**Kick-off: countertop sushi rice sheet maker**

Sushi bars and supermarket kitchens still spread maki rice by hand. It is slow, and no two rolls match. We want a countertop machine that turns cooked rice into flat sheets, ready to lay on seaweed. We plan 1,200 a year.

Targets:
- Seaweed is 188 mm wide, and the sheet must match it.
- Thickness can be set from 6 to 11 mm, and length from 50 to 220 mm. A sheet weighs up to 0.5 kg.
- 800 sheets of 200 mm an hour, each lifted off by hand.
- One filling is 6.6 kg of cooked rice, which must stay loose and warm.
- Size: at most 400 mm wide, 520 mm deep and 600 mm high. While a sheet is being presented, 700 mm deep.
- Mass: at most 35 kg.
- Supply: 120 V, at most 120 W, through a detachable cord with an IEC 60320 C13 connector.

The kitchen is wet, and rice vinegar attacks plain steel. Everything in the rice's path must come out by hand, without tools, for washing at 60 °C. Water and starch must not reach drives or electrics.

Opening any guard must stop all motion without the help of software. Hands will be near the outlet, so the force of the cut must be limited by the mechanism itself.

We assemble in house and have a small machine shop. Our usual suppliers cover castings, machining, plastics, rubber, sheet metal, gears, extrusions, surface treatment and electronics.

The designer's answer:

Directions: x across from the middle, y rearward from the nose, z up from the counter, in mm.

## What the rice asks for

1. **Pace.** 800 sheets an hour allow 4.5 s each. At 100 mm/s a 200 mm sheet takes 2.0 s, the cut 0.4 s, and the tray's run out and back (49 + 249)/250 + 2 x 0.08 = 1.4 s, with its ramps. That makes 3.8 s and leaves 0.7 s for the hand.
2. **Loads.** No figures exist for this rice, so I assume 150 N against the roller that sets the thickness, 4 N m for all rollers, referred to the lower pair, and 5 N m for stirring, referred to the front stirrer.

## From loose rice to a sheet

3. **Rollers, not a press.** 150 N on a strip of about 188 x 20 mm is 40 kPa. A plate pressing a whole 220 mm sheet that hard would need 1,650 N. Rollers also allow any length.
4. **Two pairs of rollers.** A single pair would take whatever happens to fall in. Here the upper pair meters: its nip is 17.4 mm with the machine set thin, and it turns half as fast as the lower pair, which sets the thickness. The rollers are HDPE, 188 mm long. The front two have 11 mm hexagon cores of stainless steel, since plastic necks alone would bend. At 150 N such a core bends by about 0.2 mm.
5. **A wide hopper.** At an assumed 0.7 kg per litre, 6.6 kg fills 9.4 litres. A straight chute over the 182 x 226 mm mouth would need 229 mm of height for that. The flared hopper holds 9.6 litres below z 476 (0.087 m² mean plan x 111 mm), and the lid ends at 515.
6. **Two stirrers** turn the same way at 35 and 50 rpm, past a comb whose fingers stand between the front one's tines. A 40 W pad behind the sloping wall warms the trough.

## Gears beside the food, motors behind it

7. **Walls.** Two 2 mm stainless walls stand 256 mm apart. The gear trains run outside the left one. The roller motor's 76 mm body points inward, behind the rollers; pointing outward from the gear plate, it would make the machine about 410 mm wide.
8. **Thickness by swinging arms.** The front rollers swing 9.7° about (112, 77), which opens the lower nip from 5.0 to 12.9 mm. The driving pinion sits on that pivot, so the gears stay in mesh. On a straight slide the roller would move 8 mm, and module 1 teeth are only 2.25 mm deep.
9. **Drives.**
   - Stirrers: the gear motor's 2.7 N m x 40/18 gives 6.0 N m before losses. The 5 needed is a guess, so it has to be measured before this motor is settled.
   - Rollers: belt 20:72 and gears 18:28 reduce by 5.6. 4 N m asks 0.71 N m of a stepper that holds 1.9 N m. In a jam (1.9 x 5.6 = 10.6 N m) a tooth carries 10.6/0.014 = 757 N, and the 7 mm wide pivot pinion sees 757/(7 x 0.308) = 351 MPa. Hence the C45 must be hardened, which the model doesn't call for yet.
   - Gap: 150 N x 49 mm = 7.4 N m, against 25 N m rated. The 8 x 2 screw locks itself.
   - Knife: the springs ask at most 56 N x 7 mm = 0.4 N m in a normal cut; the motor gives 1.2 N m.
   - Tray: friction and acceleration take 1.1 kg x (0.25 x 9.8 + 3) m/s² = 6 N, and about 9 N with the tray hanging far out; the drive is rated for 40 N.

## Cutting where hands are near

10. **A sprung crank.** Rigidly driven, 1.2 N m on a 7 mm crank gives 171 N, and more near its dead centre. So the crank lifts the knife's slider through two springs. They push 2 x 1.5 x (48 - 31 + 1.8) = 56 N, which the arms turn into 56 x 58/86 = 38 N at the edge. The last 1.8 mm of crank travel takes up play.
11. **A tray, not a belt.** A belt for 220 mm sheets is a loop of over 440 mm on drums, all to be stripped and washed. A moulded acetal tray with racks underneath follows the sheet at its speed, has 249 mm of stroke and pulls out at the front.

## What goes to the sink

12. **A cassette.** Rear rollers, knife and cutting board come out together after one knurled screw is loosened. The front rollers leave when their sprung right-hand holders are pushed back.
13. **Dry gears in the wet.** Acetal gears on the cassette run on stainless pinions without grease. Tolerance rings slip at 3 N m to protect them.
14. **Wet and dry sides.** A folded stainless wall closes off the drives and is sealed to the side walls with silicone. Lip seals sit on the shafts that drive rollers and stirrers; the tray's shaft has only its sealed bearings. The knife's fork passes through a foam gasket, and the right-hand holders have no seal.

## Stopping without software

15. The power button, a light beam, and magnetic switches on front cover, hopper base and lid form one chain. It drops a relay and a MOSFET in series.
16. An enclosed supply gives 24 V. The heater pauses while motors run. Looms pass through one grommet in each wall, and eight P-clips hold them clear of belts and arms.

## Making 1,200 a year

- Side and rear covers (ABS), front cover, hopper, lid, guides and trough (PP), tray (acetal): injection moulded, since their shapes repay a mould.
- Walls and brackets: cut by laser and folded, so they need no press tools. 304 where wet, galvanised steel where dry. Laser-cut edges near hands are deburred, since they leave the machine sharp.
- Rollers: turned from rod, because such thick sections would sink in a mould.
- Shafts and posts: turned, mostly from 303. Gears: hobbed.
- Left wall and gear plate: five bearing seats and three stud seats are reamed through both in one pass, and the two stay a pair.
- The left swing arm's two plates: three bearing seats and two stud seats are reamed in the same way, and these two stay a pair as well. The short studs have only 0.03 mm of room, so with separately reamed plates some sets wouldn't go together.
- Bought: motors, belts, bearings, seals, sensors, supply, inlet, heater, keypad, fasteners.

## Building and serving it

1. Fit studs, bearings, rails, feet and the motors of stirrers and tray to the walls.
2. Set base, cross shafts, cavity wall with knife drive, gap drive, deck and board plate on the left wall. Close with the right wall and seal.
3. Fit the left arm, gears, gear plate with the roller motor, and its belt, then seals and couplings, then the right arm and the tray's belt.
4. Add boards, rear panel and looms, then the covers. The controller's sockets face the rear cover, so service starts there.
5. Slide in tray and cassette, then lower front roller, rice guide, upper front roller, hopper base, stirrers, stopper, front cover, hopper and lid. Washing reverses this.

## Check against the brief

- Sheet width 188 mm: rollers 188 mm long, cheeks 189 mm apart; the sheet itself is to be measured.
- Thickness 6 to 11 mm: met, 5.0 to 12.9 mm; under load the bending of both lower rollers adds about 0.4 mm at mid-width.
- Length 50 to 220 mm: met, with 249 mm of stroke and counted steps.
- Sheet of 0.5 kg: met, tray drive as above.
- 800 an hour: 3.8 s of machine time on paper; to be tested.
- 6.6 kg filling: met; with over 3 litres more in the trough, even at 6.6/12.6 = 0.52 kg per litre. Loose and warm: to be tested.
- Size: met, 358 x 456 x 515 mm, and 623 mm deep with the tray out.
- Mass 35 kg: estimated at 30 kg; to be weighed.
- In-house assembly, 1,200 a year: hours per machine aren't worked out yet. Springs lie outside the usual suppliers' trades and need a maker.
- 120 V and C13 cord: met, by a 100-240 V supply and a C14 inlet. 120 W: open. The stirrers' motor alone may draw 24 x 2.8 = 67 W; the sum with steppers and losses has to be worked out, then tested.
- Washing without tools: met for the rice's path. Walls, couplings and steel pinions are wiped in place. Repeated 60 °C washes: to be tested.
- Vinegar, and keeping drives dry: stainless and most seals are in place; the right-hand holders still need wipers, and the splash plate over the roller holders' slots, which stands 0.15 mm off the wall, needs a seal against it. To be tested.
- Guards stop motion: wired for front cover, hopper base and lid, but how far the first two open before their switches do has to be worked out; missed for the screwed covers, which have no switch. Before release, left, right and rear cover each need one in the same chain. I still have to work out where their magnets and switches go, so that no other guard's magnet can hold a switch closed, and how the wires pass gears and belts.
- Hands kept from the knife: missed. A flat hand can still pass under the outlet's beam and reach the knife, and even a beam just above an 11 mm sheet would let a finger by. Before release, the outlet needs a guard that lets neither get to the moving edge; the model still lacks it. I have to work out its opening and its reach: it must pass an 11 mm sheet and the tray's 10 mm high stop, and also keep hands out from below while the tray is drawn in.
- Cutting force: limited by springs to 38 N on the board and an estimated 50 N on a finger. That can still cut, and needs testing.

Weak spots still open:
- At 3 N m the acetal gears' teeth see 235 N/(10 x 1.5 x 0.303) = 52 MPa, too much for long running. I have to work out their share of the normal load, then widen them or lower the slip torque.
- Some moulds' shut-offs and sharp corners need the toolmaker's review, which has to settle their angles and radii. The model still has these shut-offs and corners unchanged.

design.py (build123d, millimetres) builds the pieces and their assembly, and ends with product, the parts list, where each made piece names the folder of its shop programs. Its other words: bodies: what moves as one, the first standing still; joins: how the copies of a body hold; joints: a tree, each at 0 in the pose drawn; stops: copies that meet at the end of a range; loops: pins that close a linkage; couples: gears, screws, belts and cables; followers: pushed along until they touch; springs: their two ends; cables: drawn only; order: each copy with the way it comes from, and how far; show: about six seconds of the product at work; bends: pressed aside as the other moves; carries: the load of its use; yearly: how many are made in a year; spec: the ratings, loads, sizes and flows of such a product; drives: what moves each axis; tools: tool points with their payload; tolerances: datums, sizes and fits that matter, by piece. Part 1 of 5:

FILE: design.py
"""Countertop sushi rice sheet robot: hopper, two stirrers, four rollers with a set gap, knife and sliding tray."""

from functools import cache
from math import acos, asin, atan2, cos, degrees, hypot, pi, radians, sin, sqrt, tan

from build123d import *


# x runs across, y from the nose to the rear, z up from the counter. Pairs are (y, z) unless they say otherwise.
RIGHT, LEFT = 1, -1
HANDS = (LEFT, RIGHT)


def toward(p, length, angle):
    return p[0] + length * cos(radians(angle)), p[1] + length * sin(radians(angle))


def bearing_of(p, q):
    return degrees(atan2(q[1] - p[1], q[0] - p[0]))


def apart(p, q):
    return hypot(q[0] - p[0], q[1] - p[1])


def meeting(p, from_p, q, from_q, side):
    """The point at these distances from p and q, left (1) or right (-1) of the line from p to q."""
    d = apart(p, q)
    return toward(p, from_p, bearing_of(p, q) + side * degrees(acos((from_p**2 + d**2 - from_q**2) / (2 * from_p * d))))


def crossing(p, a, q, b):
    """Where the line through p at angle a meets that through q at angle b."""
    return toward(p, apart(p, q) * sin(radians(b - bearing_of(p, q))) / sin(radians(b - a)), a)


def belt_centres(length, d1, d2):
    b = length / 2 - pi * (d1 + d2) / 4
    return (b + sqrt(b * b - (d1 - d2) ** 2 / 2)) / 2


def rise(angle):
    return tan(radians(angle))


# Body
HALF_WIDTH, DEPTH, HEIGHT = 179, 432, 515
BODY_BOTTOM, BODY_TOP, SEAM = 8.6, 424, 368
NOSE_Z, SLOPE, NOSE_R, CREASE_R, CROWN_R = 76, 17.3, 55, 15, 60
FACE_DRAFT, DRAFT = 5, 0.6
BLEND_START, BLEND_R = 47, 87  # each side curves in toward the pillar's front
SKIN, EDGE_R = 3, 2
SHEET, BEND_R = 2, 2
WET = 128  # the inner walls' faces in the food zone
DRY = WET + SHEET
RIM, BETWEEN = DRY + 0.2, WET - SHEET - BEND_R
FLARE_Z, FLARE, FLARE_TOP = 371, 19.5, 420
WALL_KNEE = FLARE_Z - 0.7  # where the flare's bend begins
WALL_REAR = 426
SLOPE_PLANE = Plane((0, 0, NOSE_Z), (1, 0, 0), (0, -cos(radians(SLOPE)), sin(radians(SLOPE))))  # (x, up the slope, out of it)
FOOT_X, FOOT_Y, FOOT_H = 142, (77, 237, 397), 12
UNDER_X, UNDER_Y = 158, (103, 343, 414)
COVER_BOSSES = [(150, 338), (330, 356)]
CATCH_X, CATCH_Y, CATCH_Z = 20, 412, BODY_TOP - 0.38
LIP_HALF, LIP_END, LIP_TOP = 10, 404.5, 431  # the hopper's lip, which hooks under its catch

# Control panel, in its own plane: (across, up the slope)
PANEL_PLANE = Plane(SLOPE_PLANE.location * Pos(-DRY, 0, 0) * Rot(0, -FACE_DRAFT, 0))
KEYPAD, KEYPAD_SIZE = (-22, 139), (38, 200)
START_KEY, DIAL, DISPLAY, POWER = (-22, 79), (-22, 133), (-22, 189), (-18, 283)
DISPLAY_SIZE, DIAL_R, KEYPAD_TAIL = (31, 25), 15, (-22, 101)
BULGE_X, BULGE_FROM, BULGE_TO = 175, 36, 242
PANEL_SCREWS = [(47, 175), (74, 256)]
PANEL_BOARD_W, PANEL_BOARD_SIZE = -26.6, (34, 84)
PANEL_BOARD_HOLES = [(x, y) for x in (-12, 8) for y in (-20, 52)]  # about the dial
PANEL_BOARD_MID = (0, 16)

# Hopper and lid. A plan is (z, half width, front, rear, bow of the front, corner radius).
HOPPER_Z, RIM_Z, LID_Z, LID_SEAM, RIM_R, GRIP_R = 362, 488, 501, 0.8, 2.5, 10
HOPPER_BODY = [(HOPPER_Z, 123, 104, 382, 15, 21), (424, 145, 65, 393, 19, 27), (475, 159, 38, 402, 23, 33)]
HOPPER_COVE = [HOPPER_BODY[-1], (482, 162, 32, 406, 23, 36), (486, 167, 25, 414, 23, 40), (RIM_Z, 177, 13, 433, 23, 47)]
HOPPER_RIM = (LID_Z, 178, 12, 434, 23, 48)
LID_PLAN = (LID_Z, 178, 11, 434, 23, 48)
GRIP_HALF, GRIP_Y, REAR_GRIP_Y = 56, 25, 456
LID_LEGS = {RIGHT: (122, 150), LEFT: (-122, 340)}  # (x, y): whichever edge of the lid is lifted, one of their magnets rises at least two thirds as far
LEG_TIP, LEG_WALL, LEG_DRAFT, PLUG_D, LID_SUNK = 397, 2, 1.5, 17, 3
MOUTH = (91, 141, 367)  # half width, front and rear of the way down to the stirrers

# Front cover, in the slope's plane: (up the slope, out of it)
COVER_HALF, COVER_BOW_R, COVER_SKIRT = 127, 900, 7
COVER_LOW, COVER_CREASE, COVER_BROW, COVER_HIGH = (47, -18), (109, 6), (296, 6), (310, 1)
COVER_HOOK_X, COVER_BARB, COVER_MAGNET, COVER_MAGNET_W = 100, 0.4, (116, 200), -19

# Hopper base and stirrers
FLANGE_HALF, FLANGE_FRONT, FLANGE_REAR, FLANGE_Z = 125, 116, 385, 359
TROUGH_DRAFT, TROUGH_R, TROUGH_REAR, OUTLET_Y, OUTLET_Z, LIP_Z = 1.5, 44, 377, 207, 246, 193
OUTLET_LIP_HALF, OUTLET_LIP_T, OUTLET_LIP_FILLET = 90.5, 3.3, 1.5
TAB_X, TAB_WIDTH, TAB_Z, TAB_SLOT_Z, FRONT_WALL_Z = 50, 42, 275, 297, 298
COMB_HALF, COMB_Y, COMB_Z, COMB_BACK = 91.5, 142.7, 256, 151.4
COMB_STEP_Z, COMB_STEP, COMB_EAR = 284, 0.8, 4.5
COMB_WING_X, COMB_LUG_Y, COMB_LUG_TOP = 87.9, 163, 272  # lugs that slide up into the trough's side walls
FRONT_STIRRER, REAR_STIRRER = (189, 285), (266, 320)
STIRRERS = (FRONT_STIRRER, REAR_STIRRER)
STOPPER_INSET = 3.4
SLEEVE_D, SLEEVE_HALF, CORE, CORE_END, CORE_HEAD = 16, 96, 8, 106, (24, 6)
CORE_PRINT, CORE_LUG, PRINT_POCKET = 2.5, (6, 1.5), (12, 3)  # the mould holds the core by its far end and two lugs, as well as by its head
TINE_R, TINE_PITCH, TINE_ROOT, TINE_TIP = 41, 18, (15.6, 5.4), (7, 3)
POCKET, POCKET_GRIP = (8.4, 26.6, 4.5), 4  # in the stirring joint, for the core's head
CROSS_ROD, ROD_D = (120, 327), 8
HOPPER_PINS, HOPPER_PIN_LENGTH = [(128, 348), (365, 348)], 33

# Rollers and cassette
ROLLER_HALF, UPPER_R, LOWER_R, NECK_D, NECK_FILLET = 94, 23, 22.3, 16, 2
FRONT_UPPER, FRONT_LOWER = (129, 172), (121, 126)
REAR_LOWER, REAR_SLIT = (165, 103), 1.2  # no grain passes between the feed rollers
REAR_UPPER = toward(REAR_LOWER, UPPER_R + LOWER_R + REAR_SLIT, 63)
UPPER_FLUTES, LOWER_FLUTES = (12, 20, 1.6), (28, 5, 0.8)  # count, the cutter's diameter, depth
KNOB_PITCH, KNOB_RING = 6, (4, 0.7)  # the rings that cut the lower forming roller's ribs into knobs: the tool's diameter, depth
FRONT_ROLLERS, REAR_ROLLERS = (FRONT_LOWER, FRONT_UPPER), (REAR_LOWER, REAR_UPPER)
HEAD_D, HEAD_END, STUB_END, DRIVE_PIN_X, PIN_D = 26, 125.8, 120, 123.5, 3
INSERT_D, INSERT_LENGTH, INSERT_BORE, INSERT_MOUTH, HEAD_SLOT = 18, 10, 8.2, (9, 1.5), (3.2, 5)
ROLLER_CORE, CORE_SPIGOT, CORE_PIN_X, ROLLER_TILT = 11, 3, -104, 8  # a forming roller's hexagon core, and the angle by which the upper one swings out of the rice guide
FEED_BORE, FEED_LEAD, ROLLER_PIN, PIN_PILOT, BOARD_PILOT = (9.8, 4.05), 11, 30, 2.9, (2.6, 13)
CASSETTE_X, HANDLE, TIE_ROD = 112, (52, 138), (219, 189)
CASSETTE_PIN, CLAMP_PIN, CASSETTE_PLAY, CHEEK_STOP = (140, 81), (194, 212), 0.8, (150, 133)
BOARD_SCREWS = [(113, 76.5), (128, 79)]
EAR_Y, EAR_Z, GUIDE_SPLIT = 207, 188, 196.5  # where the rice guide hangs in the cassette
GUIDE_FACE = [(121, 245), (135, 230), (141, 212), (139, 197)]
BOARD_LIP, BOARD_TOP, BOARD_BOTTOM = (94, 76.7), (144, 93), 70.6
BOARD_RELIEF = (10, 2)  # length and depth at the board's rear corners, which clear the lower cassette pins
CHEEK_X = ROLLER_HALF + 0.6

# Knife, closed; it slides down and back
KNIFE, KNIFE_WAY, KNIFE_STROKE, KNIFE_PINS = (76, 102), -52, 21, (0, 14.5)
KNIFE_HALF, KNIFE_BAR, KNIFE_EDGE, BLADE = 104, (24, 8), 33, 1.5
KNIFE_BACK, KNIFE_PIN, BLADE_SCREW_X, KNIFE_SCREWS = 5, (5, 9.5), 10, (-90, -45, 0, 45, 90)
KNIFE_ARM_X, ARM_SLOT, YOKE_ROD, YOKE_D = 108.8, 22, (223, 112), 10  # the arms' slots lie nearly square to the knife's way
BUSH_SPACER_D, BUSH_SPACER = 12, 3.6  # it backs a cassette bush's flange against the plate, and carries the knife arm
CRANK_Z, CRANK_R, CUTTER_MOTOR_Y = 116, 7, 285
OVERTRAVEL = 1.8  # the crank goes on by this much against the cutter springs once the edge lies on the board
CRANK_HOME, SLIDER_STROKE = degrees(acos(1 - OVERTRAVEL / CRANK_R)), 2 * CRANK_R - OVERTRAVEL  # at rest the crank stands this far past its top
CUTTER_POSTS = [(x, z) for x in (-38, 38) for z in (93, 125)]  # (x, z)
SLIDER_HALF, SLIDER_T, SLIDER_BOTTOM, SLIDER_TOP, PRONG_HALF, SLIDER_MAGNET = 47, 4, 85.5, 143, 24, (0, 149)
GASKET_W, GASKET_T, GASKET_RECESS = 3, 2, 1.2  # the slider squeezes the foam round the fork's window by 30%
BLOCK_HALF, BLOCK_T, BLOCK_Z, BLOCK_FOOT, BLOCK_NECK, FRAME_WALL = 26, 10, 103, 6, 15, 3
CUTTER_SPRING_D, CUTTER_SPRING_WIRE, CUTTER_SPRING_FREE, CUTTER_SPRING_LENGTH = 10, 1.1, 48, 31

# Tray
TRAY_HALF, TRAY_LENGTH, TRAY_TOP, TRAY_STEP, TRAY_BOTTOM = 126.5, 330, 60, 53, 46
TRAY_Y, TRAY_RANGE, TRAY_BEAD, TRAY_BEAD_FROM, TRAY_SEAM = -107, (-53, 196), 0.5, 11, 0.3
STOP_HALF, STOP_TOP, STOP_T, THUMB_X, STRIP_T = 70, 70, 3, 42, 5
RACK_X, TRAY_SHAFT, TRAY_MAGNET = 114, (140, 37), (60, 291)
RAIL, RAIL_FRONT, TOP_RAIL_LENGTH, LOW_RAIL_LENGTH = 6, 38, 362, 90
TOP_RAIL_Z, LOW_RAIL_Z, RAIL_LEAD = 65.1, TRAY_BOTTOM - RAIL / 2 - 0.05, (2, 8)
LOW_RAIL_Y = (RAIL_FRONT, 154, 300)
TOP_RAIL_HOLES, LOW_RAIL_HOLES = (24, 164, 349), (24, 66)

# Chassis
BASE_Z, BASE_FRONT, BASE_LIP = 22.5, 32, 38
BASE_SCREWS = [(y, 32.5) for y in (80, 200, 400)]
CAVITY_Y, CAVITY_BOTTOM, CAVITY_KNEE, CAVITY_LEAN, CAVITY_REAR = 236, 69, 232, 53, 397
CAVITY_SCREWS_Z, CAVITY_SCREWS_UP, FLANGE_LEG, FLANGE_HOLE = (95, 205), (45, 170), 14, 7
DECK_Z, DECK_SCREWS_Y = 70, (364, 392)
SEALED, RELIEF, BEAD = WET - 0.2, 2, (7, 4)  # cavity wall and deck reach the inner walls; the sealant's width and height
BRACKET_Y, BRACKET_SCREWS_Z = 343, (182, 214)
PANEL_Y, PANEL_TOP, PANEL_SCREWS_Z = 424, 178, (104, 164)  # the rear panel
BOARD_PLATE_Y, BOARD_PLATE_Z, BOARD_PLATE_SCREWS_Z = 386, (192, 330), (204, 298)
WINDOWS = [((35, 104), 90), ((23, 63.5), 0)]  # place, and how the oval lies
WINDOW_SIZE, EYE_PITCH, EYE_OFFSET, SENSOR_PITCH = (18, 9), 12, (4, 14), 14  # a light barrier's lens lies this far along and across from the middle of its studs
WALL_SENSORS = [((76, 262), -SLOPE), ((230, 354), 90), ((290, 171.5), 79)]  # front cover, hopper base, gap lever; each reed lies parallel to its magnet's axis
BASE_MAGNET = (114, 230)  # (x, y)
DECK_SENSOR, CUTTER_SENSOR = (60, 380), (0, 166.5)  # (x, y) and (x, z)
LID_SWITCH = WALL_KNEE + 27  # up each wall's flare, beside a leg of the lid: 3 mT with the lid shut, under 0.7 once the leg has risen by 11
MAGNET_D, MAGNET_H, CAP_D, CAP_T = 10, 4, 11.5, 1.5
GROMMET = (408, 240)

# Drive bay: heights from the wall's wet face outward
SHIM, END_FLOAT = 0.3, 0.4  # shims part the arm's bearings from the fixed ones, and every shaft floats
WALL_FLOAT = 0.6  # at each end of a shaft that runs from wall to wall, since the folded base sets their distance only to 0.5
ARM_IN, LONG_POST, SHORT_POST, POST_WASHER, GEAR_PLATE_T = 5 + SHIM, 22, 12, 1, 3
ARM_OUT, HOLDER_OUT, GEAR_PLATE = ARM_IN + SHORT_POST, ARM_IN + LONG_POST, LONG_POST + POST_WASHER
BEARING_D, BEARING_W, BEARING_FLANGE, SHAFT_D, SEAT_D, SEAT_FLAT, END_FLAT = 16, 5, 1.1, 8, 10, 4.1, 2.5
SHOULDER = BEARING_FLANGE + END_FLOAT / 2  # from a plate to the shoulder of its shaft
SEAT_FROM, SEAT_TO = ARM_IN + SHEET + SHOULDER, ARM_OUT - SHOULDER
GEAR_W, GEAR_FROM, GEAR_MID, SPACER = round(SEAT_TO - SEAT_FROM, 1), SEAT_FROM, (SEAT_FROM + SEAT_TO) / 2, 5.5
FEED_GEAR_X, FEED_W, FEED_SQUARE, SEAL_RECESS, BACKLASH = 115, 10, 6.2, 17, 0.1
SLIP_BORE, SLIP_W = 12, 7  # for a tolerance ring, which lets a jammed roller's gear slip at 3 N m
JOURNAL_D = SHAFT_D + 0.009  # m5, a light press, where a shaft with such a gear runs in its bearings
SEAL_SLOT, SEAL_T, SEAL_LAP, LIP_SEAL_W = 17, 1, 7, 3.2
PLATE_POSTS = [(112, 50), (216, 56), (348, 130), (180, 215), (200, 335), (328, 308)]

# Roller gears, module 1, and the feed gears, module 1.5: the upper rollers turn half as fast as the lower ones
PINION, IDLER, BIG_IDLER, LOWER_WHEEL, UPPER_WHEEL, FEED, FEED_MODULE = 18, 30, 60, 28, 56, 17, 1.5
PIVOT = (112, 77)
ARM_IDLERS = (meeting(PIVOT, (PINION + IDLER) / 2, FRONT_LOWER, (IDLER + LOWER_WHEEL) / 2, 1), meeting(FRONT_LOWER, (IDLER + LOWER_WHEEL) / 2, FRONT_UPPER, (IDLER + UPPER_WHEEL) / 2, 1))
PINION_SHAFTS = tuple(toward(p, FEED * FEED_MODULE, -20) for p in REAR_ROLLERS)  # so the teeth push straight up, not out of the cassette's slots
REAR_IDLERS = (meeting(PIVOT, (PINION + BIG_IDLER) / 2, PINION_SHAFTS[0], (BIG_IDLER + LOWER_WHEEL) / 2, -1), meeting(PINION_SHAFTS[0], (IDLER + LOWER_WHEEL) / 2, PINION_SHAFTS[1], (IDLER + UPPER_WHEEL) / 2, -1))
ROLLER_PULLEYS, ROLLER_BELT = (20, 72), 525
ROLLER_MOTOR = toward(PIVOT, belt_centres(ROLLER_BELT, *(3 * n / pi for n in ROLLER_PULLEYS)), 10)
TRAY_PULLEYS, TRAY_BELT = (20, 40), 400
TRAY_MOTOR = toward(TRAY_SHAFT, belt_centres(TRAY_BELT, *(2 * n / pi for n in TRAY_PULLEYS)), 22)

# Stirrer gears
STIR_MODULE, STIR_PINION, STIR_SMALL, STIR_LARGE = 1.5, 18, 40, 56
STIR_IDLER = meeting(FRONT_STIRRER, STIR_MODULE * (STIR_SMALL + STIR_LARGE) / 2, REAR_STIRRER, STIR_MODULE * STIR_LARGE, -1)
STIR_MOTOR = toward(STIR_IDLER, STIR_MODULE * (STIR_PINION + STIR_LARGE) / 2, -10)

# Gap linkage
SWING = 9.7  # opens the lower rollers from 5 to 13
HORN, ARM_POSTS = (166, 180), [(88, 118), (142, 135), (131, 207)]
CROSS_SHAFT, CROSS_D, LEVER_R, FORK_R, LEVER_ANGLE = (268, 152), 12, 30, 48, 74
LEVER_PIN, GAP_NUT = toward(CROSS_SHAFT, LEVER_R, LEVER_ANGLE), toward(CROSS_SHAFT, FORK_R, LEVER_ANGLE)
GAP_NUT_D, GAP_SCREW_D, GAP_NUT_TRAVEL, TRUNNION_D, NUT_GUIDE_X = 16, 8, 30, 6, 23.5
GAP_X, FORK_GAP, FORK_T, SQUARE_END = 50, 10.2, 5, 7.6
HOLDER_D, HOLDER_STEM, HOLDER_PLAY, HOLDER_MOUTH, HOLDER_BACK, HOLDER_STROKE = 24, 10, 0.1, 115.2, WET + ARM_IN + SHEET + 0.2, 13
SOCKET_PLAY = 0.3  # of a plastic neck in its holder
STIRRER_END, STIRRER_LEAN = STUB_END - ARM_IN, bearing_of(FRONT_STIRRER, REAR_STIRRER)  # the stirrers' holders run in the wall itself
STIRRER_POSTS = [toward(FRONT_STIRRER, -22, STIRRER_LEAN), toward(REAR_STIRRER, 22, STIRRER_LEAN), meeting(FRONT_STIRRER, 48, REAR_STIRRER, 48, -1)]

# Electrics on the rear panel and the board plate: (x, z)
INLET, SUPPLY, CONTROLLER, EARTH_STUD = (-88, 105), (35, 126), (0, 262), (-104, 160)
SUPPLY_HOLES = [(x, z) for x in (-58.5, 58.5) for z in (-38.5, 38.5)]
CONTROLLER_SIZE, BOARD_T = (200, 130), 1.6
CONTROLLER_HOLES = [(x, z) for x in (-95, 0, 95) for z in (-60, 60)] + [(x, 0) for x in (-80, -27, 27, 80)]
SOCKETS = {  # about the controller's middle, seen from the rear
    "supply": (-52, -52), "tray motor": (-79, -52), "cutter motor": (-16, -52), "knife home": (14, -52), "roller motor": (79, -52), "gap motor": (50, -12), "stirrer motor": (10, -12), "heater": (-45, 52), "lid": (-70, 52),
    "tray home": (-92, -36), "gap home": (-92, -21), "hand eye": (-92, -6), "sheet eye": (-92, 9), "interlock": (-92, 30),
    "hand beam": (92, -30), "sheet beam": (92, -17), "power button": (92, -2), "panel": (92, 22),
}
VH_PITCH = 3.96  # JST VH, the sockets of supply and motors
PANEL_SOCKETS = {"keypad": (-2, -19), "display": (-2, 22), "link": (-2, 38)}  # about the dial
VENTS = [(x, z) for x in range(-96, 97, 12) for z in (184, 378)]

# P-clips keep the looms off belts, gears and arms: (size, place of the screw, the way from the cables to it)
PLATE_CLIPS, FRONT_CLIP, LID_CLIP = [(7, (322, 268), 90), (7, (190, 262), 90)], (7, (132, 262), 90), (3, (307, 343), 235)
LOOM_CLIPS = {LEFT: [*PLATE_CLIPS, FRONT_CLIP, (5, (54, 142), 155)], RIGHT: [(5, (215, 240), -90), (5, (94, 231), -55), (5, (60, 142), 0)]}
WALL_CLIPS = {LEFT: LOOM_CLIPS[LEFT], RIGHT: [*LOOM_CLIPS[RIGHT], LID_CLIP]}
CLIP_POSTS = {hand: [row[1] for row in WALL_CLIPS[hand] if row not in PLATE_CLIPS] for hand in HANDS}
CLIP_T, CLIP_W, CLIP_LEGS, CLIP_REACH = 1.2, 10, 2.6, 8  # the band, both legs together, and how far the screw stands from the bundle

TAP3, TAP4, CLEAR3, CLEAR4 = 3, 4, 3.4, 4.5  # threads are drawn at their major diameter
STUD3, STUD4, NUT3, NUT4, POST3, POST4 = 3, 4, 4.2, 5.4, 4.2, 7.1  # holes for self-clinching studs, nuts and standoffs
TIGHT = 0.02  # holes for pins are reamed this much under size
BEARING_SEAT, MAGNET_SEAT = BEARING_D - 0.01, MAGNET_D - 0.2  # 688 bearings in N7 seats; magnets pressed into plastic
CUT = Mode.SUBTRACT


# ---------------------------------------------------------------- features

def outline(points, radius=0):
    """A polygon; a third number on a point rounds that corner, and radius rounds the others."""
    with BuildSketch() as sketch:
        with BuildLine():
            Polyline([p[:2] for p in points], close=True)
        make_face()
        for p in points:
            if r := p[2] if len(p) > 2 else radius:
                fillet(sketch.vertices().sort_by_distance((*p[:2], 0))[0], r)
    return sketch.sketch


def rectangle(x0, x1, y0, y1, radius=0):
    return outline([(x0, y0), (x1, y0), (x1, y1), (x0, y1)], radius)


def circles(points, d):
    with BuildSketch() as sketch:
        with Locations(*points):
            Circle(d / 2)
    return sketch.sketch


def slots(points, length, width, angle=0):
    with BuildSketch() as sketch:
        with Locations(*points):
            SlotOverall(length, width, rotation=angle)
    return sketch.sketch


def flatted(d, flat):
    """A round hole with a flat toward +x."""
    with BuildSketch() as sketch:
        Circle(d / 2)
        with Locations((flat + d / 2, 0)):
            Rectangle(d, d, mode=CUT)
    return sketch.sketch


def hexagon(across_flats, turn=0):
    return outline([toward((0, 0), across_flats / sqrt(3), turn + 60 * k) for k in range(6)])


def pad(sketch, z0, z1, plane=Plane.XY, mode=Mode.ADD):
    """Extrudes a sketch between two heights over a plane."""
    return extrude(plane.offset(z0) * sketch, amount=z1 - z0, dir=plane.z_dir, mode=mode)


def blend(rows, plane=Plane.XY, mode=Mode.ADD, ruled=True):
    """Lofts through (height, sketch) rows over a plane."""
    return loft([(plane.offset(z) * sketch).face() for z, sketch in rows], ruled=ruled, mode=mode)


def rib(x0, x1, y0, y1, root, tip, plane=Plane.XY, mode=Mode.ADD, draft=DRAFT, radius=0):
    """A block that narrows from its root to its tip, so that it leaves a mould."""
    d = abs(tip - root) * rise(draft)
    return blend([(root, rectangle(x0, x1, y0, y1, radius)), (tip, rectangle(x0 + d, x1 - d, y0 + d, y1 - d, radius))], plane, mode)


def turned(profile, plane=Plane.XY, mode=Mode.ADD):
    """Revolves (radius, height) points about the plane's normal."""
    return revolve((plane.location * Plane.XZ.location * outline(profile)).face(), Axis(plane.origin, plane.z_dir), mode=mode)


def stepped(start, steps, lead=0.4):
    """The profile of a shaft from (diameter, end) steps, with a lead-in at each end."""
    points, z = [], start
    for d, end in steps:
        points += [(d / 2, z), (d / 2, end)]
        z = end
    (r0, z0), (r1, z1) = points[0], points[-1]
    return [(0, z0), (r0 - lead, z0), (r0, z0 + lead), *points[1:-1], (r1, z1 - lead), (r1 - lead, z1), (0, z1)]


def bend_axis(plane, a, b, angle):
    p, q = plane.from_local_coords(a), plane.from_local_coords(b)
    return Axis(p + plane.z_dir * (SHEET + BEND_R if angle > 0 else -BEND_R), (p - q) if angle > 0 else (q - p))


def leg_plane(plane, a, b, angle):
    """The plane in which a sheet goes on after its edge a-b (metal on the left) is bent up or down."""
    axis = bend_axis(plane, a, b, angle)
    return Plane(Location(axis.position) * Location((0, 0, 0), axis.direction, abs(angle)) * Location(-axis.position) * plane.location)


def fold(plane, a, b, angle):
    """Adds that bend, and gives the leg's plane."""
    p, q, up = plane.from_local_coords(a), plane.from_local_coords(b), plane.z_dir * SHEET
    revolve(Face(Wire.make_polygon([p, q, q + up, p + up])), bend_axis(plane, a, b, angle), abs(angle))
    return leg_plane(plane, a, b, angle)


def side_flanges(plane, y0, y1, screws, angle, length=FLANGE_LEG, hole=FLANGE_HOLE):
    """Two flanges for clinch nuts, which lie against the inner walls."""
    for hand in HANDS:
        edge = hand * BETWEEN
        leg = fold(plane, *[(edge, y0), (edge, y1)][::hand], angle)
        tip = edge + hand * length
        pad(outline([(edge, y0), (tip, y0, 2), (tip, y1, 2), (edge, y1)]), 0, SHEET, leg)
        pad(circles([(edge + hand * hole, y) for y in screws], NUT4), 0, SHEET, leg, CUT)


def pierce(groups, plane=Plane.XY, t=SHEET):
    """Holes through a sheet, as (diameter, points)."""
    for d, points in groups:
        pad(circles(points, d), 0, t, plane, CUT)


def pair(p, pitch, angle):
    return [toward(p, way * pitch / 2, angle) for way in (-1, 1)]


def square(p, pitch, angle=0):
    return [toward(p, pitch / sqrt(2), angle + 45 + 90 * k) for k in range(4)]


def about(origin, points):
    return [(p[0] - origin[0], p[1] - origin[1], *p[2:]) for p in points]


def swung(p, angle):
    return toward(PIVOT, apart(PIVOT, p), bearing_of(PIVOT, p) + angle)


def on_slope(p):
    """(y, z) as (up the slope, out of it)."""
    q = SLOPE_PLANE.to_local_coords(Vector(0, *p))
    return q.Y, q.Z


def teeth(module, count, phase=0):
    """Involute teeth of 20 degrees, with the first at phase."""
    pitch = module * count / 2
    base, root, tip = pitch * cos(radians(20)), pitch - 1.25 * module, pitch + module
    low = max(base, root)

    def half(r):
        a = acos(min(base / r, 1))
        return degrees((pi * module / 2 - BACKLASH) / (2 * pitch) + rise(20) - radians(20) - tan(a) + a)

    edges = []
    for k in range(count):
        mid = phase + 360 * k / count
        at = lambda r, way, turn=mid: toward((0, 0), r, turn + way * half(r))
        for way in (-1, 1):
            edges.append(Edge.make_three_point_arc(at(low, way), at((2 * low + tip) / 3, way), at(tip, way)))
            if root < low:
                edges.append(Edge.make_line(at(root, way), at(low, way)))
        edges.append(Edge.make_line(at(tip, -1), at(tip, 1)))
        edges.append(Edge.make_line(at(root, 1), at(root, -1, mid + 360 / count)))
    return Face(Wire(edges))


def meshed(p, count, phase, q, other):
    """The least turn of the gear at q at which it meshes with the gear at p."""
    line, step = bearing_of(p, q), 360 / other
    return (line + 180 + step / 2 - (phase - line) * count / other + step / 2) % step - step / 2


# ---------------------------------------------------------------- covers

def pillar_outline(x, wall):
    """A pillar seen from the side, cut at x and set in by wall."""
    front = (x - DRY) * rise(FACE_DRAFT) + wall
    top, bottom = BODY_TOP - (x - 148) * rise(FACE_DRAFT) - wall, BODY_BOTTOM + (x - DRY) * rise(DRAFT) + wall
    crease = NOSE_Z - front * rise(SLOPE / 2)
    return outline([(front, bottom, NOSE_R - front), (DEPTH, bottom), (DEPTH, top), (front + (top - crease) * rise(SLOPE), top, CROWN_R - front), (front, crease, CREASE_R - front)])


def seam_y(x):
    return SEAM - (x - RIM) * rise(DRAFT)


@cache
def pillar_body(hand, wall=0):
    """The solid of a side cover, set in by wall; it runs on past its rim and its rear edge."""
    with BuildSketch() as side:
        with BuildLine():
            flat, r = HALF_WIDTH - wall, BLEND_R - wall
            nose = toward((flat - r, -BLEND_START), r, 40)
            Polyline(nose, (100, nose[1]), (100, -500), (flat, -500), (flat, -BLEND_START))
            RadiusArc((flat, -BLEND_START), nose, -r)
        make_face()
    with BuildPart() as body:
        along = Plane(SLOPE_PLANE.origin, (1, 0, 0), -SLOPE_PLANE.y_dir)
        pad(side.sketch, -600, 100, along)
        if hand == LEFT:  # the bulge that makes room for the keypad
            x, x0 = BULGE_X - wall - 0.8, 150
            ramp = (x - x0) / rise(27)
            lobe = outline([(x0, BULGE_FROM - ramp + wall / 4), (x, BULGE_FROM + wall / 4, 30 - wall), (x, BULGE_TO - wall / 4, 30 - wall), (x0, BULGE_TO + ramp - wall / 4)])
            extrude(SLOPE_PLANE.offset(5) * lobe, amount=44, dir=Vector(0.085, 0, 0) - SLOPE_PLANE.z_dir)
        blend([(x, pillar_outline(x, wall)) for x in (120, 185)], Plane.YZ, Mode.INTERSECT)
        if not wall:
            on_side = lambda e: all(p.X > 160 for p in (e @ 0, e @ 1)) and (e @ 0.5).Y < DEPTH - 1
            band = [f for f in body.faces() if abs(f.normal_at().X) < 0.2 and f.center().Y < DEPTH - 1]
            fillet([e for f in band for e in f.edges() if on_side(e)], EDGE_R)
    return body.part


def behind_rim():
    """All that lies inboard of a side cover's rim, which follows the inner wall; (x, z)."""
    knee = FLARE_Z - 0.4
    return outline([(0, -60), (RIM, -60), (RIM, knee), (RIM + 120 * rise(FLARE), knee + 120), (0, knee + 120)])


def behind_seam():
    return outline([(100, seam_y(100)), (260, seam_y(260)), (260, 520), (100, 520)])


def underside_notches():
    """Open slots for the feet and the screws from below; (x, y)."""
    notches = []
    for x, ys, r in ((FOOT_X, FOOT_Y[:2], 10.5), (UNDER_X, UNDER_Y[:2], CLEAR4 / 2)):
        for y in ys:
            wide = r + (x - 120) * rise(1)
            notches.append(outline([(120, y - wide), (x + r, y - r, r - 0.1), (x + r, y + r, r - 0.1), (120, y + wide)]))
    return notches


def panel_openings(length):
    """For power button, dial, display and the keypad's tail; they run straight forward from the wall's inner face, as the mould's slide does"""
    shapes = [slots([POWER], 23.4, 22.5, 90), circles([DIAL], 12), rectangle(DISPLAY[0] - 14, DISPLAY[0] + 14, DISPLAY[1] - 11, DISPLAY[1] + 11, 1), slots([KEYPAD_TAIL], 12, 3)]
    return [extrude(Pos(0, SKIN * 0.53, 0) * (PANEL_PLANE.offset(-SKIN / 2) * shape), amount=length, dir=(0, -1, 0), mode=Mode.PRIVATE) for shape in shapes]


def make_side_cover(hand):
    with BuildPart() as cover:
        add(pillar_body(hand))
        add(pillar_body(hand, SKIN), mode=CUT)
        pad(behind_rim(), -520, 60, Plane.XZ, CUT)
        pad(behind_seam(), -60, 500, mode=CUT)
        for notch in underside_notches():
            pad(notch, 0, 20, mode=CUT)
        for boss in COVER_BOSSES:  # for brass inserts
            at = Plane.YZ.shift_origin((0, *boss))
            turned([(2.5, DRY), (4.4, DRY), (4.9, HALF_WIDTH - 2), (2, HALF_WIDTH - 2), (2.45, DRY + 8), (2.5, DRY + 8)], at)
        if hand == LEFT:
            mirror(about=Plane.YZ, mode=Mode.REPLACE)
            add(panel_openings(2 * SKIN), mode=CUT)
    return cover.part


def make_left_cover():
    return make_side_cover(LEFT)


def make_right_cover():
    return make_side_cover(RIGHT)


REAR_PLANE = Plane((0, 0, 0), (-1, 0, 0), (0, 1, 0))  # (-x, z, y)
REAR_FRONT, REAR_BOTTOM = SEAM + 0.6, BODY_BOTTOM - 0.15


def rear_body(wall):
    def section(y):
        lean = (y - REAR_FRONT) * rise(DRAFT) + wall
        top, edge = BODY_TOP - lean, BODY_TOP - lean - (190 - 148) * rise(FACE_DRAFT)
        return outline([(-190, REAR_BOTTOM + lean), (190, REAR_BOTTOM + lean), (190, edge), (148, top), (-148, top), (-190, edge)])

    with BuildSketch() as plan:
        with BuildLine():
            front, rear = (HALF_WIDTH - wall + 0.2, REAR_FRONT - 5), (169 - wall, DEPTH - wall)
            RadiusArc(front, rear, -300)
            Line(rear, (-rear[0], rear[1]))
            RadiusArc((-rear[0], rear[1]), (-front[0], front[1]), -300)
            Line((-front[0], front[1]), front)
        make_face()
        fillet(plan.vertices().group_by(Axis.Y)[-1], 5 - wall)
    with BuildPart() as body:
        pad(plan.sketch, 0, 440)
        blend([(y, section(y)) for y in (REAR_FRONT - bool(wall), DEPTH + 2)], REAR_PLANE, Mode.INTERSECT)
    return body.part


def rear_notches():
    """(sketch, from z, to z): room for the hopper above and for the feet below."""
    top = outline([(-149, 360), (149, 360), (148, 396, 3), (-148, 396, 3)])
    feet = [outline([(x - 11.3, 360), (x + 11.3, 360), (x + 10.5, FOOT_Y[2] + 10.5, 10), (x - 10.5, FOOT_Y[2] + 10.5, 10)]) for x in (-FOOT_X, FOOT_X)]
    return [(top, 415, 430), *((foot, 0, 20) for foot in feet)]


REAR_COVER_HOLES = [(hand * x, y, z) for hand in HANDS for x, y, z in ((CATCH_X, CATCH_Y, BODY_TOP), (UNDER_X, UNDER_Y[2], REAR_BOTTOM))]


def rear_shell():
    with BuildPart() as cover:
        add(rear_body(0))
        add(rear_body(SKIN), mode=CUT)
        for notch, z0, z1 in rear_notches():
            pad(notch, z0, z1, mode=CUT)
        pad(rectangle(-INLET[0] - 27, -INLET[0] + 27, INLET[1] - 28, INLET[1] + 28, 4), DEPTH - 5, DEPTH + 1, REAR_PLANE, CUT)
        pad(slots(VENTS, 20, 4, 90), DEPTH - 5, DEPTH + 1, REAR_PLANE, CUT)
    return cover.part


def make_rear_cover():
    with BuildPart() as cover:
        add(rear_shell())
        for x, y, z in REAR_COVER_HOLES:
            pad(circles([(x, y)], CLEAR4), z - 6, z + 6, mode=CUT)
    return cover.part


def hopper_plan(row, inset=0, lift=0):
    """(z, sketch): a rounded plan with a bowed front and a slightly bowed rear."""
    z, half, front, rear, bow, r = row
    half, front, rear = half - inset, front + inset, rear - inset
    with BuildSketch() as plan:
        with BuildLine():
            ThreePointArc((-half, front + bow), (0, front), (half, front + bow))
            Line((half, front + bow), (half, rear - 3))
            ThreePointArc((half, rear - 3), (0, rear), (-half, rear - 3))
            Line((-half, rear - 3), (-half, front + bow))
        make_face()
        fillet(plan.vertices(), r - inset)
    return z + lift, plan.sketch


def hopper_body(wall):
    k = wall / SKIN
    funnel = [hopper_plan(HOPPER_BODY[0], 2.2 * k, wall), *(hopper_plan(row, 2.8 * k, 1.2 * k) for row in HOPPER_BODY[1:])]
    cove = [funnel[-1], *(hopper_plan(row, inset * k, lift * k) for row, inset, lift in zip(HOPPER_COVE[1:], (2.3, 1.4, 3), (2, 2.7, 3)))]
    rim = [cove[-1], hopper_plan(HOPPER_RIM, wall, k)]
    skins = [blend(rows, mode=Mode.PRIVATE, ruled=False).faces().sort_by(Axis.Z) for rows in (funnel, cove, rim)]
    with BuildPart() as body:
        add(Solid(Shell([skins[0][0], *(face for skin in skins for face in skin[1:-1]), skins[-1][-1]])))
        finger = lambda back: outline([(-GRIP_HALF - 14 - wall / 2, 0), (GRIP_HALF + 14 + wall / 2, 0), (GRIP_HALF - 14 + wall / 2, back + wall, 14 + wall), (14 - GRIP_HALF - wall / 2, back + wall, 14 + wall)])
        blend([(480, finger(GRIP_Y + 1)), (505, finger(GRIP_Y))], mode=CUT)
        if not wall:  # the finger recess's outer corners, and the rim's lower edge
            fillet([body.edges().sort_by_distance((hand * GRIP_HALF, 10, (RIM_Z + LID_Z) / 2))[0] for hand in HANDS], GRIP_R)
            fillet(body.edges().sort_by_distance((HALF_WIDTH, DEPTH / 2, RIM_Z))[0], RIM_R)
    return body.part


def make_hopper():
    half, front, rear = MOUTH
    with BuildPart() as hopper:
        add(hopper_body(0))
        blend([(LID_Z - 9, rectangle(-54, 54, 431.5, REAR_GRIP_Y - 0.15, 5)), (LID_Z, rectangle(-55, 55, 431.5, REAR_GRIP_Y, 5))])  # rear grip
        rib(-51, 51, 433.4, REAR_GRIP_Y - 3, LID_Z - 10, LID_Z - SKIN, mode=CUT, draft=2, radius=2)
        rib(-LIP_HALF, LIP_HALF, LIP_TOP - SKIN, LIP_TOP, 390, LIP_END, REAR_PLANE)
        add(hopper_body(SKIN), mode=CUT)
        rib(0.5 - half, half - 0.5, front + 1.2, rear - 4, HOPPER_Z, HOPPER_Z - 3, draft=3, radius=5)  # spigot
        rib(3 - half, half - 3, front + 3.7, rear - 6.5, HOPPER_Z + SKIN + 1, HOPPER_Z - 4, mode=CUT, draft=2, radius=3)
    return hopper.part


def magnet_boss(p, mouth, root):
    """A tube that hangs from root and holds a magnet in its mouth."""
    seat, rim, r, cap = mouth + MAGNET_H, mouth - CAP_T, MAGNET_SEAT / 2, CAP_D / 2
    lean = (root - rim) * rise(DRAFT)
    shoulder = [(r - 0.4 - lean, root), (r - 0.4, seat)] if root > seat else []
    turned([(r, mouth), (cap, mouth), (cap, rim), (cap + 1, rim), (cap + 1 + lean, root), *shoulder, (r, seat)], Plane.XY.shift_origin((*p, 0)))


def make_magnet_cap():
    with BuildPart() as cap:  # it shuts the magnet in
        pad(circles([(0, 0)], CAP_D), 0, CAP_T)
    return cap.part


def make_tray_magnet_cap():
    return make_magnet_cap()


def lid_body(wall):
    with BuildPart() as body:
        seam = [] if wall else [hopper_plan(LID_PLAN, LID_SEAM)]  # a bevel above the hopper's rim
        blend([*seam, hopper_plan(LID_PLAN, wall, 0 if wall else LID_SEAM), hopper_plan(LID_PLAN, wall + 0.8, HEIGHT - LID_Z - wall)])
        if not wall:
            fillet(body.edges().group_by(Axis.Z)[-1], 2.5)
        top = HEIGHT - LID_Z - wall
        blend([hopper_plan(LID_PLAN, 30 - wall / 2, top - LID_SUNK), hopper_plan(LID_PLAN, 22 - wall / 2, top + 1)], mode=CUT)  # sunk top
    return body.part


LEG_FLOOR, PLUG_Z = LEG_TIP + LEG_WALL, HEIGHT - LID_SUNK - CAP_T


def leg_bore(p):
    """A magnet is pressed into its foot, and a plug welded into its mouth."""
    r, seat = MAGNET_SEAT / 2, LEG_FLOOR + MAGNET_H
    with BuildPart() as bore:
        turned([(0, LEG_FLOOR), (r, LEG_FLOOR), (r, seat), (r + (PLUG_Z - seat) * rise(LEG_DRAFT), PLUG_Z), (PLUG_D / 2, PLUG_Z), (PLUG_D / 2, HEIGHT), (0, HEIGHT)], Plane.XY.shift_origin((*p, 0)))
    return bore.part


def make_lid_plug():
    with BuildPart() as plug:
        pad(circles([(0, 0)], PLUG_D), 0, CAP_T)
    return plug.part


def make_lid():
    with BuildPart() as tongue:  # it locates the lid inside the hopper's rim
        blend([hopper_plan(LID_PLAN, 4.9, -4), hopper_plan(LID_PLAN, 4.6, 12.5)])
        blend([hopper_plan(LID_PLAN, 6.3, -4), hopper_plan(LID_PLAN, 6.6, 12.5)], mode=CUT)
        rib(-GRIP_HALF - 16, GRIP_HALF + 16, 0, 60, LID_Z - 5, HEIGHT, mode=CUT, draft=5)
    with BuildPart() as lid:
        add(lid_body(0))
        add(lid_body(2.5), mode=CUT)
        add(tongue.part)
        r = MAGNET_SEAT / 2 + LEG_WALL
        for p in LID_LEGS.values():  # they reach down inside the hopper's walls, to the switches in the pillars
            turned([(0, LEG_TIP), (r, LEG_TIP, 2.5), (r + (PLUG_Z - LEG_TIP) * rise(LEG_DRAFT), PLUG_Z), (0, PLUG_Z)], Plane.XY.shift_origin((*p, 0)))
            add(leg_bore(p), mode=CUT)
    return lid.part

def cover_slab(depth):
    """All that lies deeper than depth behind the front cover's bowed face."""
    low, crease, brow, high = COVER_LOW, COVER_CREASE, COVER_BROW, COVER_HIGH
    with BuildSketch(Plane.YZ) as profile:
        with BuildLine(Plane.XY):
            at = lambda v, w: (v, w - depth)
            foot, peak = at(low[0] - 6, low[1] - 3), at(high[0] + 2, high[1] - 2)
            RadiusArc(foot, at(*crease), 320)
            Line(at(*crease), at(*brow))
            TangentArc(at(*brow), peak, tangent=(1, 0))
            Polyline(peak, (360, peak[1]), (360, -120), (0, -120), (0, foot[1]), foot)
        make_face()
    with BuildPart() as slab:
        axis = Axis((0, 0, -COVER_BOW_R), (0, 1, 0))
        revolve(profile.sketch.rotate(axis, -14), axis, 28)
    return slab.part


def cover_body(wall):
    def plan(inset):
        x, low, high = COVER_HALF - inset, COVER_LOW[0] + inset, COVER_HIGH[0] - inset
        return outline([(-x, low, 14 - inset), (x, low, 14 - inset), (x, high, 5 - inset), (-x, high, 5 - inset)])

    with BuildPart() as body:
        blend([(-45, plan(wall - 0.3)), (10, plan(wall + 0.5))])
        add(cover_slab(wall), mode=Mode.INTERSECT)
    return body.part


def hook_openings():
    """The lower hook's slot opens downward; the upper one opens to the rear, between two barbed jaws. In (up the slope, out of it)."""
    r, (v, w) = ROD_D / 2 + 0.05, on_slope(HANDLE)
    hook = outline([(v - 25, w - r - 0.6), (v + r, w - r, r - 0.1), (v + r, w + r, r - 0.1), (v - 25, w + r + 0.6)])
    v, w = on_slope(CROSS_ROD)
    throat = ROD_D / 2 - COVER_BARB
    jaw = [(r + 0.9, -9), (throat, -2.9), (throat, -2.3), (r, -1.6), (r, r, r - 0.1)]
    snap = outline([(v + way * y, w + z, *more) for way in (1, -1) for y, z, *more in jaw[::way]])
    return [hook, snap + [slots([(v + way * 2.8, w + 10)], 18, 2.5, 90) for way in (-1, 1)]]


def make_front_cover():
    with BuildPart() as inside:  # it hangs on the cassette's handle, swings in, and snaps on to the cross rod
        for hand in HANDS:
            x, (v, w) = hand * COVER_HOOK_X, on_slope(HANDLE)
            blend([(5, rectangle(x - 1.4, x + 1.4, v - 22, v + 26)), (w - 8.5, rectangle(x - 0.85, x + 0.85, v - 3, v + 10))])
            v, w = on_slope(CROSS_ROD)
            blend([(5, rectangle(x - 1.4, x + 1.4, v - 9.5, v + 9.5)), (w - 7, rectangle(x - 0.8, x + 0.8, v - 7.5, v + 7.5))])
            for opening in hook_openings():
                pad(opening, x - 3, x + 3, Plane.YZ, CUT)
        magnet_boss(COVER_MAGNET, COVER_MAGNET_W, 5)
        add(cover_slab(1.2), mode=Mode.INTERSECT)
    with BuildPart() as cover:
        add(cover_body(0))
        add(cover_body(2.5), mode=CUT)
        add(cover_slab(COVER_SKIRT), mode=CUT)
        add(inside.part)
    return cover.part


def tray_plan(inset):
    return rectangle(inset - TRAY_HALF, TRAY_HALF - inset, inset, TRAY_LENGTH - inset, 10 - inset)


RACK_FROM = TRAY_SHAFT[0] - TRAY_Y - 68.5 * pi  # the middle of the first tooth
FINGER_NOTCH = [(-12, TRAY_BOTTOM - 1), (12, TRAY_BOTTOM - 1), (7, TRAY_BOTTOM + 4, 2), (-7, TRAY_BOTTOM + 4, 2)]


def tray_moulding():
    under = TRAY_TOP - SKIN
    half_tooth = lambda up: pi / 4 - BACKLASH / 2 + up * rise(20)
    gaps = [outline([(y + half_tooth(-1.5), TRAY_BOTTOM - 1.5), (y + pi - half_tooth(-1.5), TRAY_BOTTOM - 1.5), (y + pi - half_tooth(1.25), TRAY_BOTTOM + 1.25), (y + half_tooth(1.25), TRAY_BOTTOM + 1.25)]).face() for y in (RACK_FROM + pi * k for k in range(93))]
    with BuildPart() as rack:  # module 1
        rib(-2.2, 2.2, RACK_FROM - 0.6, TRAY_LENGTH - 2, under + 1, TRAY_BOTTOM - 1)
        pad(Sketch(gaps), -3, 3, Plane.YZ, CUT)
    with BuildPart() as tray:
        blend([(TRAY_BOTTOM, tray_plan(0.1)), (TRAY_STEP, tray_plan(0))])
        blend([(TRAY_STEP, tray_plan(TRAY_SEAM)), (TRAY_TOP, tray_plan(TRAY_SEAM + 0.1))])  # the seam runs all round
        fillet(tray.edges().group_by(Axis.Z)[-1], 1.5)
        blend([(TRAY_BOTTOM, tray_plan(3.2)), (under, tray_plan(3.4))], mode=CUT)
        for hand in HANDS:
            x = hand * (TRAY_HALF + 4)
            rib(x - 5.3, x + 5.3, TRAY_BEAD_FROM, TRAY_LENGTH + 5, TRAY_BOTTOM - 1, TRAY_STEP - 0.5, mode=CUT)  # the step along each side
            bead = lambda out, high, end: (hand * (TRAY_HALF + out), outline([(TRAY_BEAD_FROM + end, TRAY_STEP), (TRAY_LENGTH - TRAY_BEAD_FROM - end, TRAY_STEP), (TRAY_LENGTH - TRAY_BEAD_FROM - end - 1, TRAY_STEP + high), (TRAY_BEAD_FROM + end + 1, TRAY_STEP + high)]))
            blend([bead(-0.5, 3, 0), bead(TRAY_BEAD, 1.4, 4)], Plane.YZ)  # the bead that runs along the wall
            x = hand * (TRAY_HALF - 3.5)
            blend([(TRAY_TOP, rectangle(x - 1.3, x + 1.3, 14, TRAY_LENGTH - 10)), (TRAY_TOP + 1.5, rectangle(x - 0.9, x + 0.9, 14.4, TRAY_LENGTH - 20))])  # its rear end is a ramp
            x = hand * RACK_X
            add(Pos(x, 0, 0) * rack.part)
            rib(x - 6, x + 6, RACK_FROM + 92.5 * pi, TRAY_LENGTH + 1, TRAY_BOTTOM - 2, TRAY_BOTTOM + 1.5, mode=CUT, draft=10)  # the pinion's way out, through the rear wall
        pad(outline([(TRAY_LENGTH - 6, TRAY_BOTTOM - 0.3), (TRAY_LENGTH + 1, TRAY_BOTTOM - 0.3), (TRAY_LENGTH + 1, TRAY_BOTTOM + 1.4)]), -TRAY_HALF, TRAY_HALF, Plane.YZ, CUT)  # lead-in
        for x in (-75, -25, 25, 75):
            rib(x - 0.9, x + 0.9, 14, TRAY_LENGTH - 2, under, under - 8)
        for y in (80, 165, 250):
            rib(-RACK_X, RACK_X, y - 0.9, y + 0.9, under, under - 7)
        magnet_boss(TRAY_MAGNET, under - MAGNET_H, under)
        pad(outline(FINGER_NOTCH), -5, 1, Plane.XZ, CUT)
    return tray.part


def make_tray():
    with BuildPart() as tray:
        add(tray_moulding())
        pad(circles([(hand * THUMB_X, TRAY_STEP - 1) for hand in HANDS], CLEAR4), -5, 1, Plane.XZ, CUT)
    return tray.part


def make_dial():
    with BuildPart() as dial:
        turned([(0, 13), (DIAL_R - 2.2, 13), (DIAL_R - 1, 11.8), (DIAL_R, 1.2), (DIAL_R, 0), (DIAL_R - 2, 0), (DIAL_R - 2.7, 10.8), (0, 10.8)])
        blend([(-12, flatted(9.2, 3.2)), (11, flatted(9.8, 3.5))])
        pad(flatted(5.9, 1.45), -12, -5.3, mode=CUT)  # for a knurled 6 mm shaft with a flat
        blend([(-5.3, flatted(5, 1.2)), (10.8, flatted(4.6, 1))], mode=CUT)
    return dial.part


# ---------------------------------------------------------------- washable pieces

def trough(wall):
    """The room of the hopper base, grown by wall. Its floor follows both stirrers, and then lies on the heated wall."""
    half, front, _ = MOUTH
    top, low = FLANGE_Z + (0 if wall else 4), OUTLET_Z - (0 if wall else 10)
    floor = toward(REAR_STIRRER, TROUGH_R + wall, STIRRER_LEAN - 90)
    warm = on_cavity_slope(0, SHEET + 0.2 + SKIN - wall)
    knee = crossing(floor, STIRRER_LEAN, warm, 90 - CAVITY_LEAN)
    rear = (TROUGH_REAR + wall, FLANGE_Z)
    heel = crossing(warm, 90 - CAVITY_LEAN, rear, 88)
    front_y = lambda z: front - wall + (FLANGE_Z - z) * rise(1)
    outlet = [crossing(floor, STIRRER_LEAN, (0, low), 0)] if wall else [(OUTLET_Y, low), crossing(floor, STIRRER_LEAN, (OUTLET_Y, 0), 90)]
    side = lambda z: half + wall - (FLANGE_Z - z) * rise(TROUGH_DRAFT)
    with BuildPart() as body:
        pad(outline([(front_y(top), top), (front_y(low), low), *outlet, (*knee, TROUGH_R + wall), (*heel, 6 + wall), crossing(rear, 88, (0, top), 0)]), -100, 100, Plane.YZ)
        pad(outline([(-side(top), top), (-side(low), low), (side(low), low), (side(top), top)]), -400, -100, Plane.XZ, Mode.INTERSECT)
    return body.part


def stirrer_notch(p, r=SLEEVE_D / 2 + 0.6, top=FLANGE_Z + 4):
    wide = r + (top - p[1]) * rise(0.8)
    return outline([(p[0] - wide, top), (p[0] - r, p[1] - r, r - 0.2), (p[0] + r, p[1] - r, r - 0.2), (p[0] + wide, top)])


def stirrer_ways():
    """(sketch, from x, to x): a stirrer is pushed to the right and lifted out through these, however its head stands."""
    return [way for p in STIRRERS for way in ((stirrer_notch(p), -SLEEVE_HALF, STIRRER_END + CORE_PRINT + POCKET_GRIP + 0.6), (stirrer_notch(p, CORE_HEAD[0] / 2 + 1.5), -CORE_END, 1 - SLEEVE_HALF))]


def tab_slot(x):
    z = TAB_SLOT_Z
    return outline([(x - 13, z + 2), (x - 13, z - 1.5), (x - 4, z - 1.5), (x, z - 5, 2), (x + 4, z - 1.5), (x + 13, z - 1.5), (x + 13, z + 2)])


def outlet_lip():
    """It leads into the rice guide. The trough's floor runs into its root at full thickness."""
    under = toward(REAR_STIRRER, TROUGH_R + SKIN, STIRRER_LEAN - 90)
    back, lean = OUTLET_Y + OUTLET_LIP_T, (OUTLET_Z - LIP_Z) * rise(DRAFT)
    root, heel = crossing(under, STIRRER_LEAN, (back, OUTLET_Z), 90 - DRAFT), crossing(under, STIRRER_LEAN, (0, OUTLET_Z), 0)
    with BuildPart() as lip:
        pad(outline([(OUTLET_Y, OUTLET_Z), (OUTLET_Y + lean, LIP_Z), (back - lean, LIP_Z), (*root, OUTLET_LIP_FILLET), heel]), -100, 100, Plane.YZ)
        rib(-OUTLET_LIP_HALF, OUTLET_LIP_HALF, OUTLET_Y - 1, heel[0] + 1, OUTLET_Z, LIP_Z, mode=Mode.INTERSECT)
    return lip.part


def make_hopper_base():
    front = MOUTH[1] - SKIN
    edge = [(-100, 240), (100, 240), (100, FRONT_WALL_Z)]
    for x in (TAB_X, -TAB_X):
        w, root = TAB_WIDTH / 2, FRONT_WALL_Z + 16
        edge += [(x + w + 3, FRONT_WALL_Z), (x + w + 2.6, root), (x + w + 0.6, root), (x + w, TAB_Z, 7), (x - w, TAB_Z, 7), (x - w - 0.6, root), (x - w - 2.6, root), (x - w - 3, FRONT_WALL_Z)]
    with BuildPart() as base:
        rib(-FLANGE_HALF, FLANGE_HALF, FLANGE_FRONT, FLANGE_REAR, HOPPER_Z, HOPPER_Z - 12, draft=1, radius=6)
        inner = (3 - FLANGE_HALF, FLANGE_HALF - 3, FLANGE_FRONT + 3, FLANGE_REAR - 3)
        rib(*inner, HOPPER_Z, FLANGE_Z, mode=CUT, draft=1, radius=3)
        rib(*inner, HOPPER_Z - 12, FLANGE_Z - SKIN, mode=CUT, draft=1, radius=3)
        add(trough(SKIN))
        for x in (-TAB_X, 0, TAB_X):
            blend([(FLANGE_Z - 1, rectangle(x - 1.1, x + 1.1, front - 6, front + 1.5)), (316, rectangle(x - 0.6, x + 0.6, front - 0.5, front + 1.5))])
        add(trough(0), mode=CUT)
        add(outlet_lip())
        pad(outline([*edge, (-100, FRONT_WALL_Z)]), -146, -130, Plane.XZ, CUT)
        pad(outline([(145, 240), (COMB_BACK + 0.7, 240), (COMB_BACK + 0.05, FRONT_WALL_Z), (145, FRONT_WALL_Z)]), -100, 100, Plane.YZ, CUT)
        for hand in HANDS:
            pad(tab_slot(hand * TAB_X), -146, -130, Plane.XZ, CUT)
            pad(circles(HOPPER_PINS, ROD_D), *sorted((hand * (WET - HOPPER_PIN_LENGTH - 0.5), hand * WET)), Plane.YZ, CUT)
        pad(outline([(COMB_LUG_Y - 0.5, OUTLET_Z), (COMB_LUG_Y + SKIN + 0.5, OUTLET_Z), (COMB_LUG_Y + SKIN + 0.1, COMB_LUG_TOP + 0.3), (COMB_LUG_Y - 0.1, COMB_LUG_TOP + 0.3)]), -100, 100, Plane.YZ, CUT)
        for notch, x0, x1 in stirrer_ways():
            pad(notch, x0, x1, Plane.YZ, CUT)
        magnet_boss(BASE_MAGNET, FLANGE_Z - SKIN - MAGNET_H, FLANGE_Z - SKIN)
    return base.part


def make_stirring_stopper():
    """It lies in the hopper base's flange and keeps the rice out of the notches above the shafts, which it doesn't touch."""
    half, front, rear = MOUTH
    with BuildPart() as stopper:
        pad(rectangle(STOPPER_INSET - FLANGE_HALF, FLANGE_HALF - STOPPER_INSET, FLANGE_FRONT + STOPPER_INSET, FLANGE_REAR - STOPPER_INSET, 3), FLANGE_Z, HOPPER_Z)
        pad(rectangle(-half, half, front, rear, 3), FLANGE_Z, HOPPER_Z, mode=CUT)
        for y, z in STIRRERS:
            for hand in HANDS:
                x, tip = hand * (half + 2), z + 5
                wide, thin = SLEEVE_D / 2 - 0.2 + (FLANGE_Z - tip) * rise(0.7), 1.8 - (FLANGE_Z - tip) * rise(DRAFT)
                blend([(FLANGE_Z, rectangle(x - 1.8, x + 1.8, y - wide, y + wide)), (tip, rectangle(x - thin, x + thin, y - SLEEVE_D / 2 + 0.2, y + SLEEVE_D / 2 - 0.2))])
        pad(circles(STIRRERS, SLEEVE_D + 1.2), -100, 100, Plane.YZ, CUT)
    return stopper.part


def make_comb_guide():
    top, back = FRONT_WALL_Z - 0.1, COMB_Y + 2.5
    with BuildPart() as comb:
        rib(-COMB_HALF, COMB_HALF, COMB_Z, top, -COMB_BACK, -COMB_Y, Plane.XZ, radius=3)
        rib(2.5 - COMB_HALF, COMB_HALF - 2.5, COMB_Z + 2.5, top + 9, -COMB_BACK, -back, Plane.XZ, CUT, radius=1)
        pad(rectangle(-88.5, 88.5, top - 5, top + 8, 2), -back, -COMB_Y, Plane.XZ)
        pad(rectangle(1 - COMB_HALF, COMB_HALF - 1, COMB_Z + 1, COMB_STEP_Z + 2), -back - COMB_STEP, -back + 1, Plane.XZ)  # the lower face is set back
        pad(outline([(COMB_Y - 1, COMB_Z - 1), (COMB_Y + COMB_STEP, COMB_Z - 1), (COMB_Y + COMB_STEP, COMB_STEP_Z - COMB_STEP), (COMB_Y - 1, COMB_STEP_Z + 1)]), -COMB_HALF - 1, COMB_HALF + 1, Plane.YZ, CUT)
        for hand in HANDS:  # an ear at each upper corner
            rib(*sorted((hand * (COMB_HALF - 2.4), hand * (COMB_HALF + COMB_EAR))), top - 2, top, -COMB_BACK, -COMB_Y, Plane.XZ)
        for k in range(10):  # fingers between the tines
            x = (k - 4.5) * TINE_PITCH
            blend([(-COMB_BACK, rectangle(x - 3, x + 3, COMB_Z, COMB_Z + 2.5)), (-170, rectangle(x - 2, x + 2, COMB_Z + 0.3, COMB_Z + 2.2))], Plane.XZ)
        for hand in HANDS:  # wings and lugs, which lead the rice's push into the trough's side walls
            rib(*sorted((hand * (COMB_WING_X - 2.5), hand * COMB_WING_X)), COMB_Z + 0.1, COMB_LUG_TOP, -back, -COMB_LUG_Y - SKIN, Plane.XZ)
            rib(*sorted((hand * (COMB_WING_X - 1), hand * (COMB_HALF - 1.5))), COMB_Z + 1, COMB_LUG_TOP - 0.1, -back, -COMB_BACK, Plane.XZ)
            pad(rectangle(COMB_LUG_Y, COMB_LUG_Y + SKIN, COMB_Z + 0.4, COMB_LUG_TOP - 0.3), *sorted((hand * (COMB_WING_X - 1), hand * COMB_HALF)), Plane.YZ)
        for x in (-TAB_X, TAB_X):  # barbs
            z = TAB_SLOT_Z - 1.45
            pad(outline([(COMB_Y, z), (COMB_Y - 1.3, z), (COMB_Y - 1.3, z + 0.8), (COMB_Y, z + 3.2)]), x - 12, x + 12, Plane.YZ)
    return comb.part


def make_stirrer_core():
    """Its head fits only the stirring joint's pocket, and the other end only a holder."""
    wide, long = CORE_HEAD
    low, high, tip = (TINE_PITCH - CORE_LUG[0]) / 2, (TINE_PITCH + CORE_LUG[0]) / 2, SLEEVE_D / 2 + CORE_LUG[1]
    lug = [(CORE / 2, high, 1), (tip, high, 1), (tip, low, 1), (CORE / 2, low, 1)]  # between two tines
    half = [(CORE / 2, STIRRER_END + CORE_PRINT, 0.5), *lug, (CORE / 2, long - CORE_END, 1), (wide / 2, long - CORE_END, 1), (wide / 2, -CORE_END, 1)]
    with BuildPart() as core:
        pad(outline([*half, *((-y, *rest) for y, *rest in half[::-1])]), -CORE / 2, CORE / 2, Plane.YZ)
    return core.part
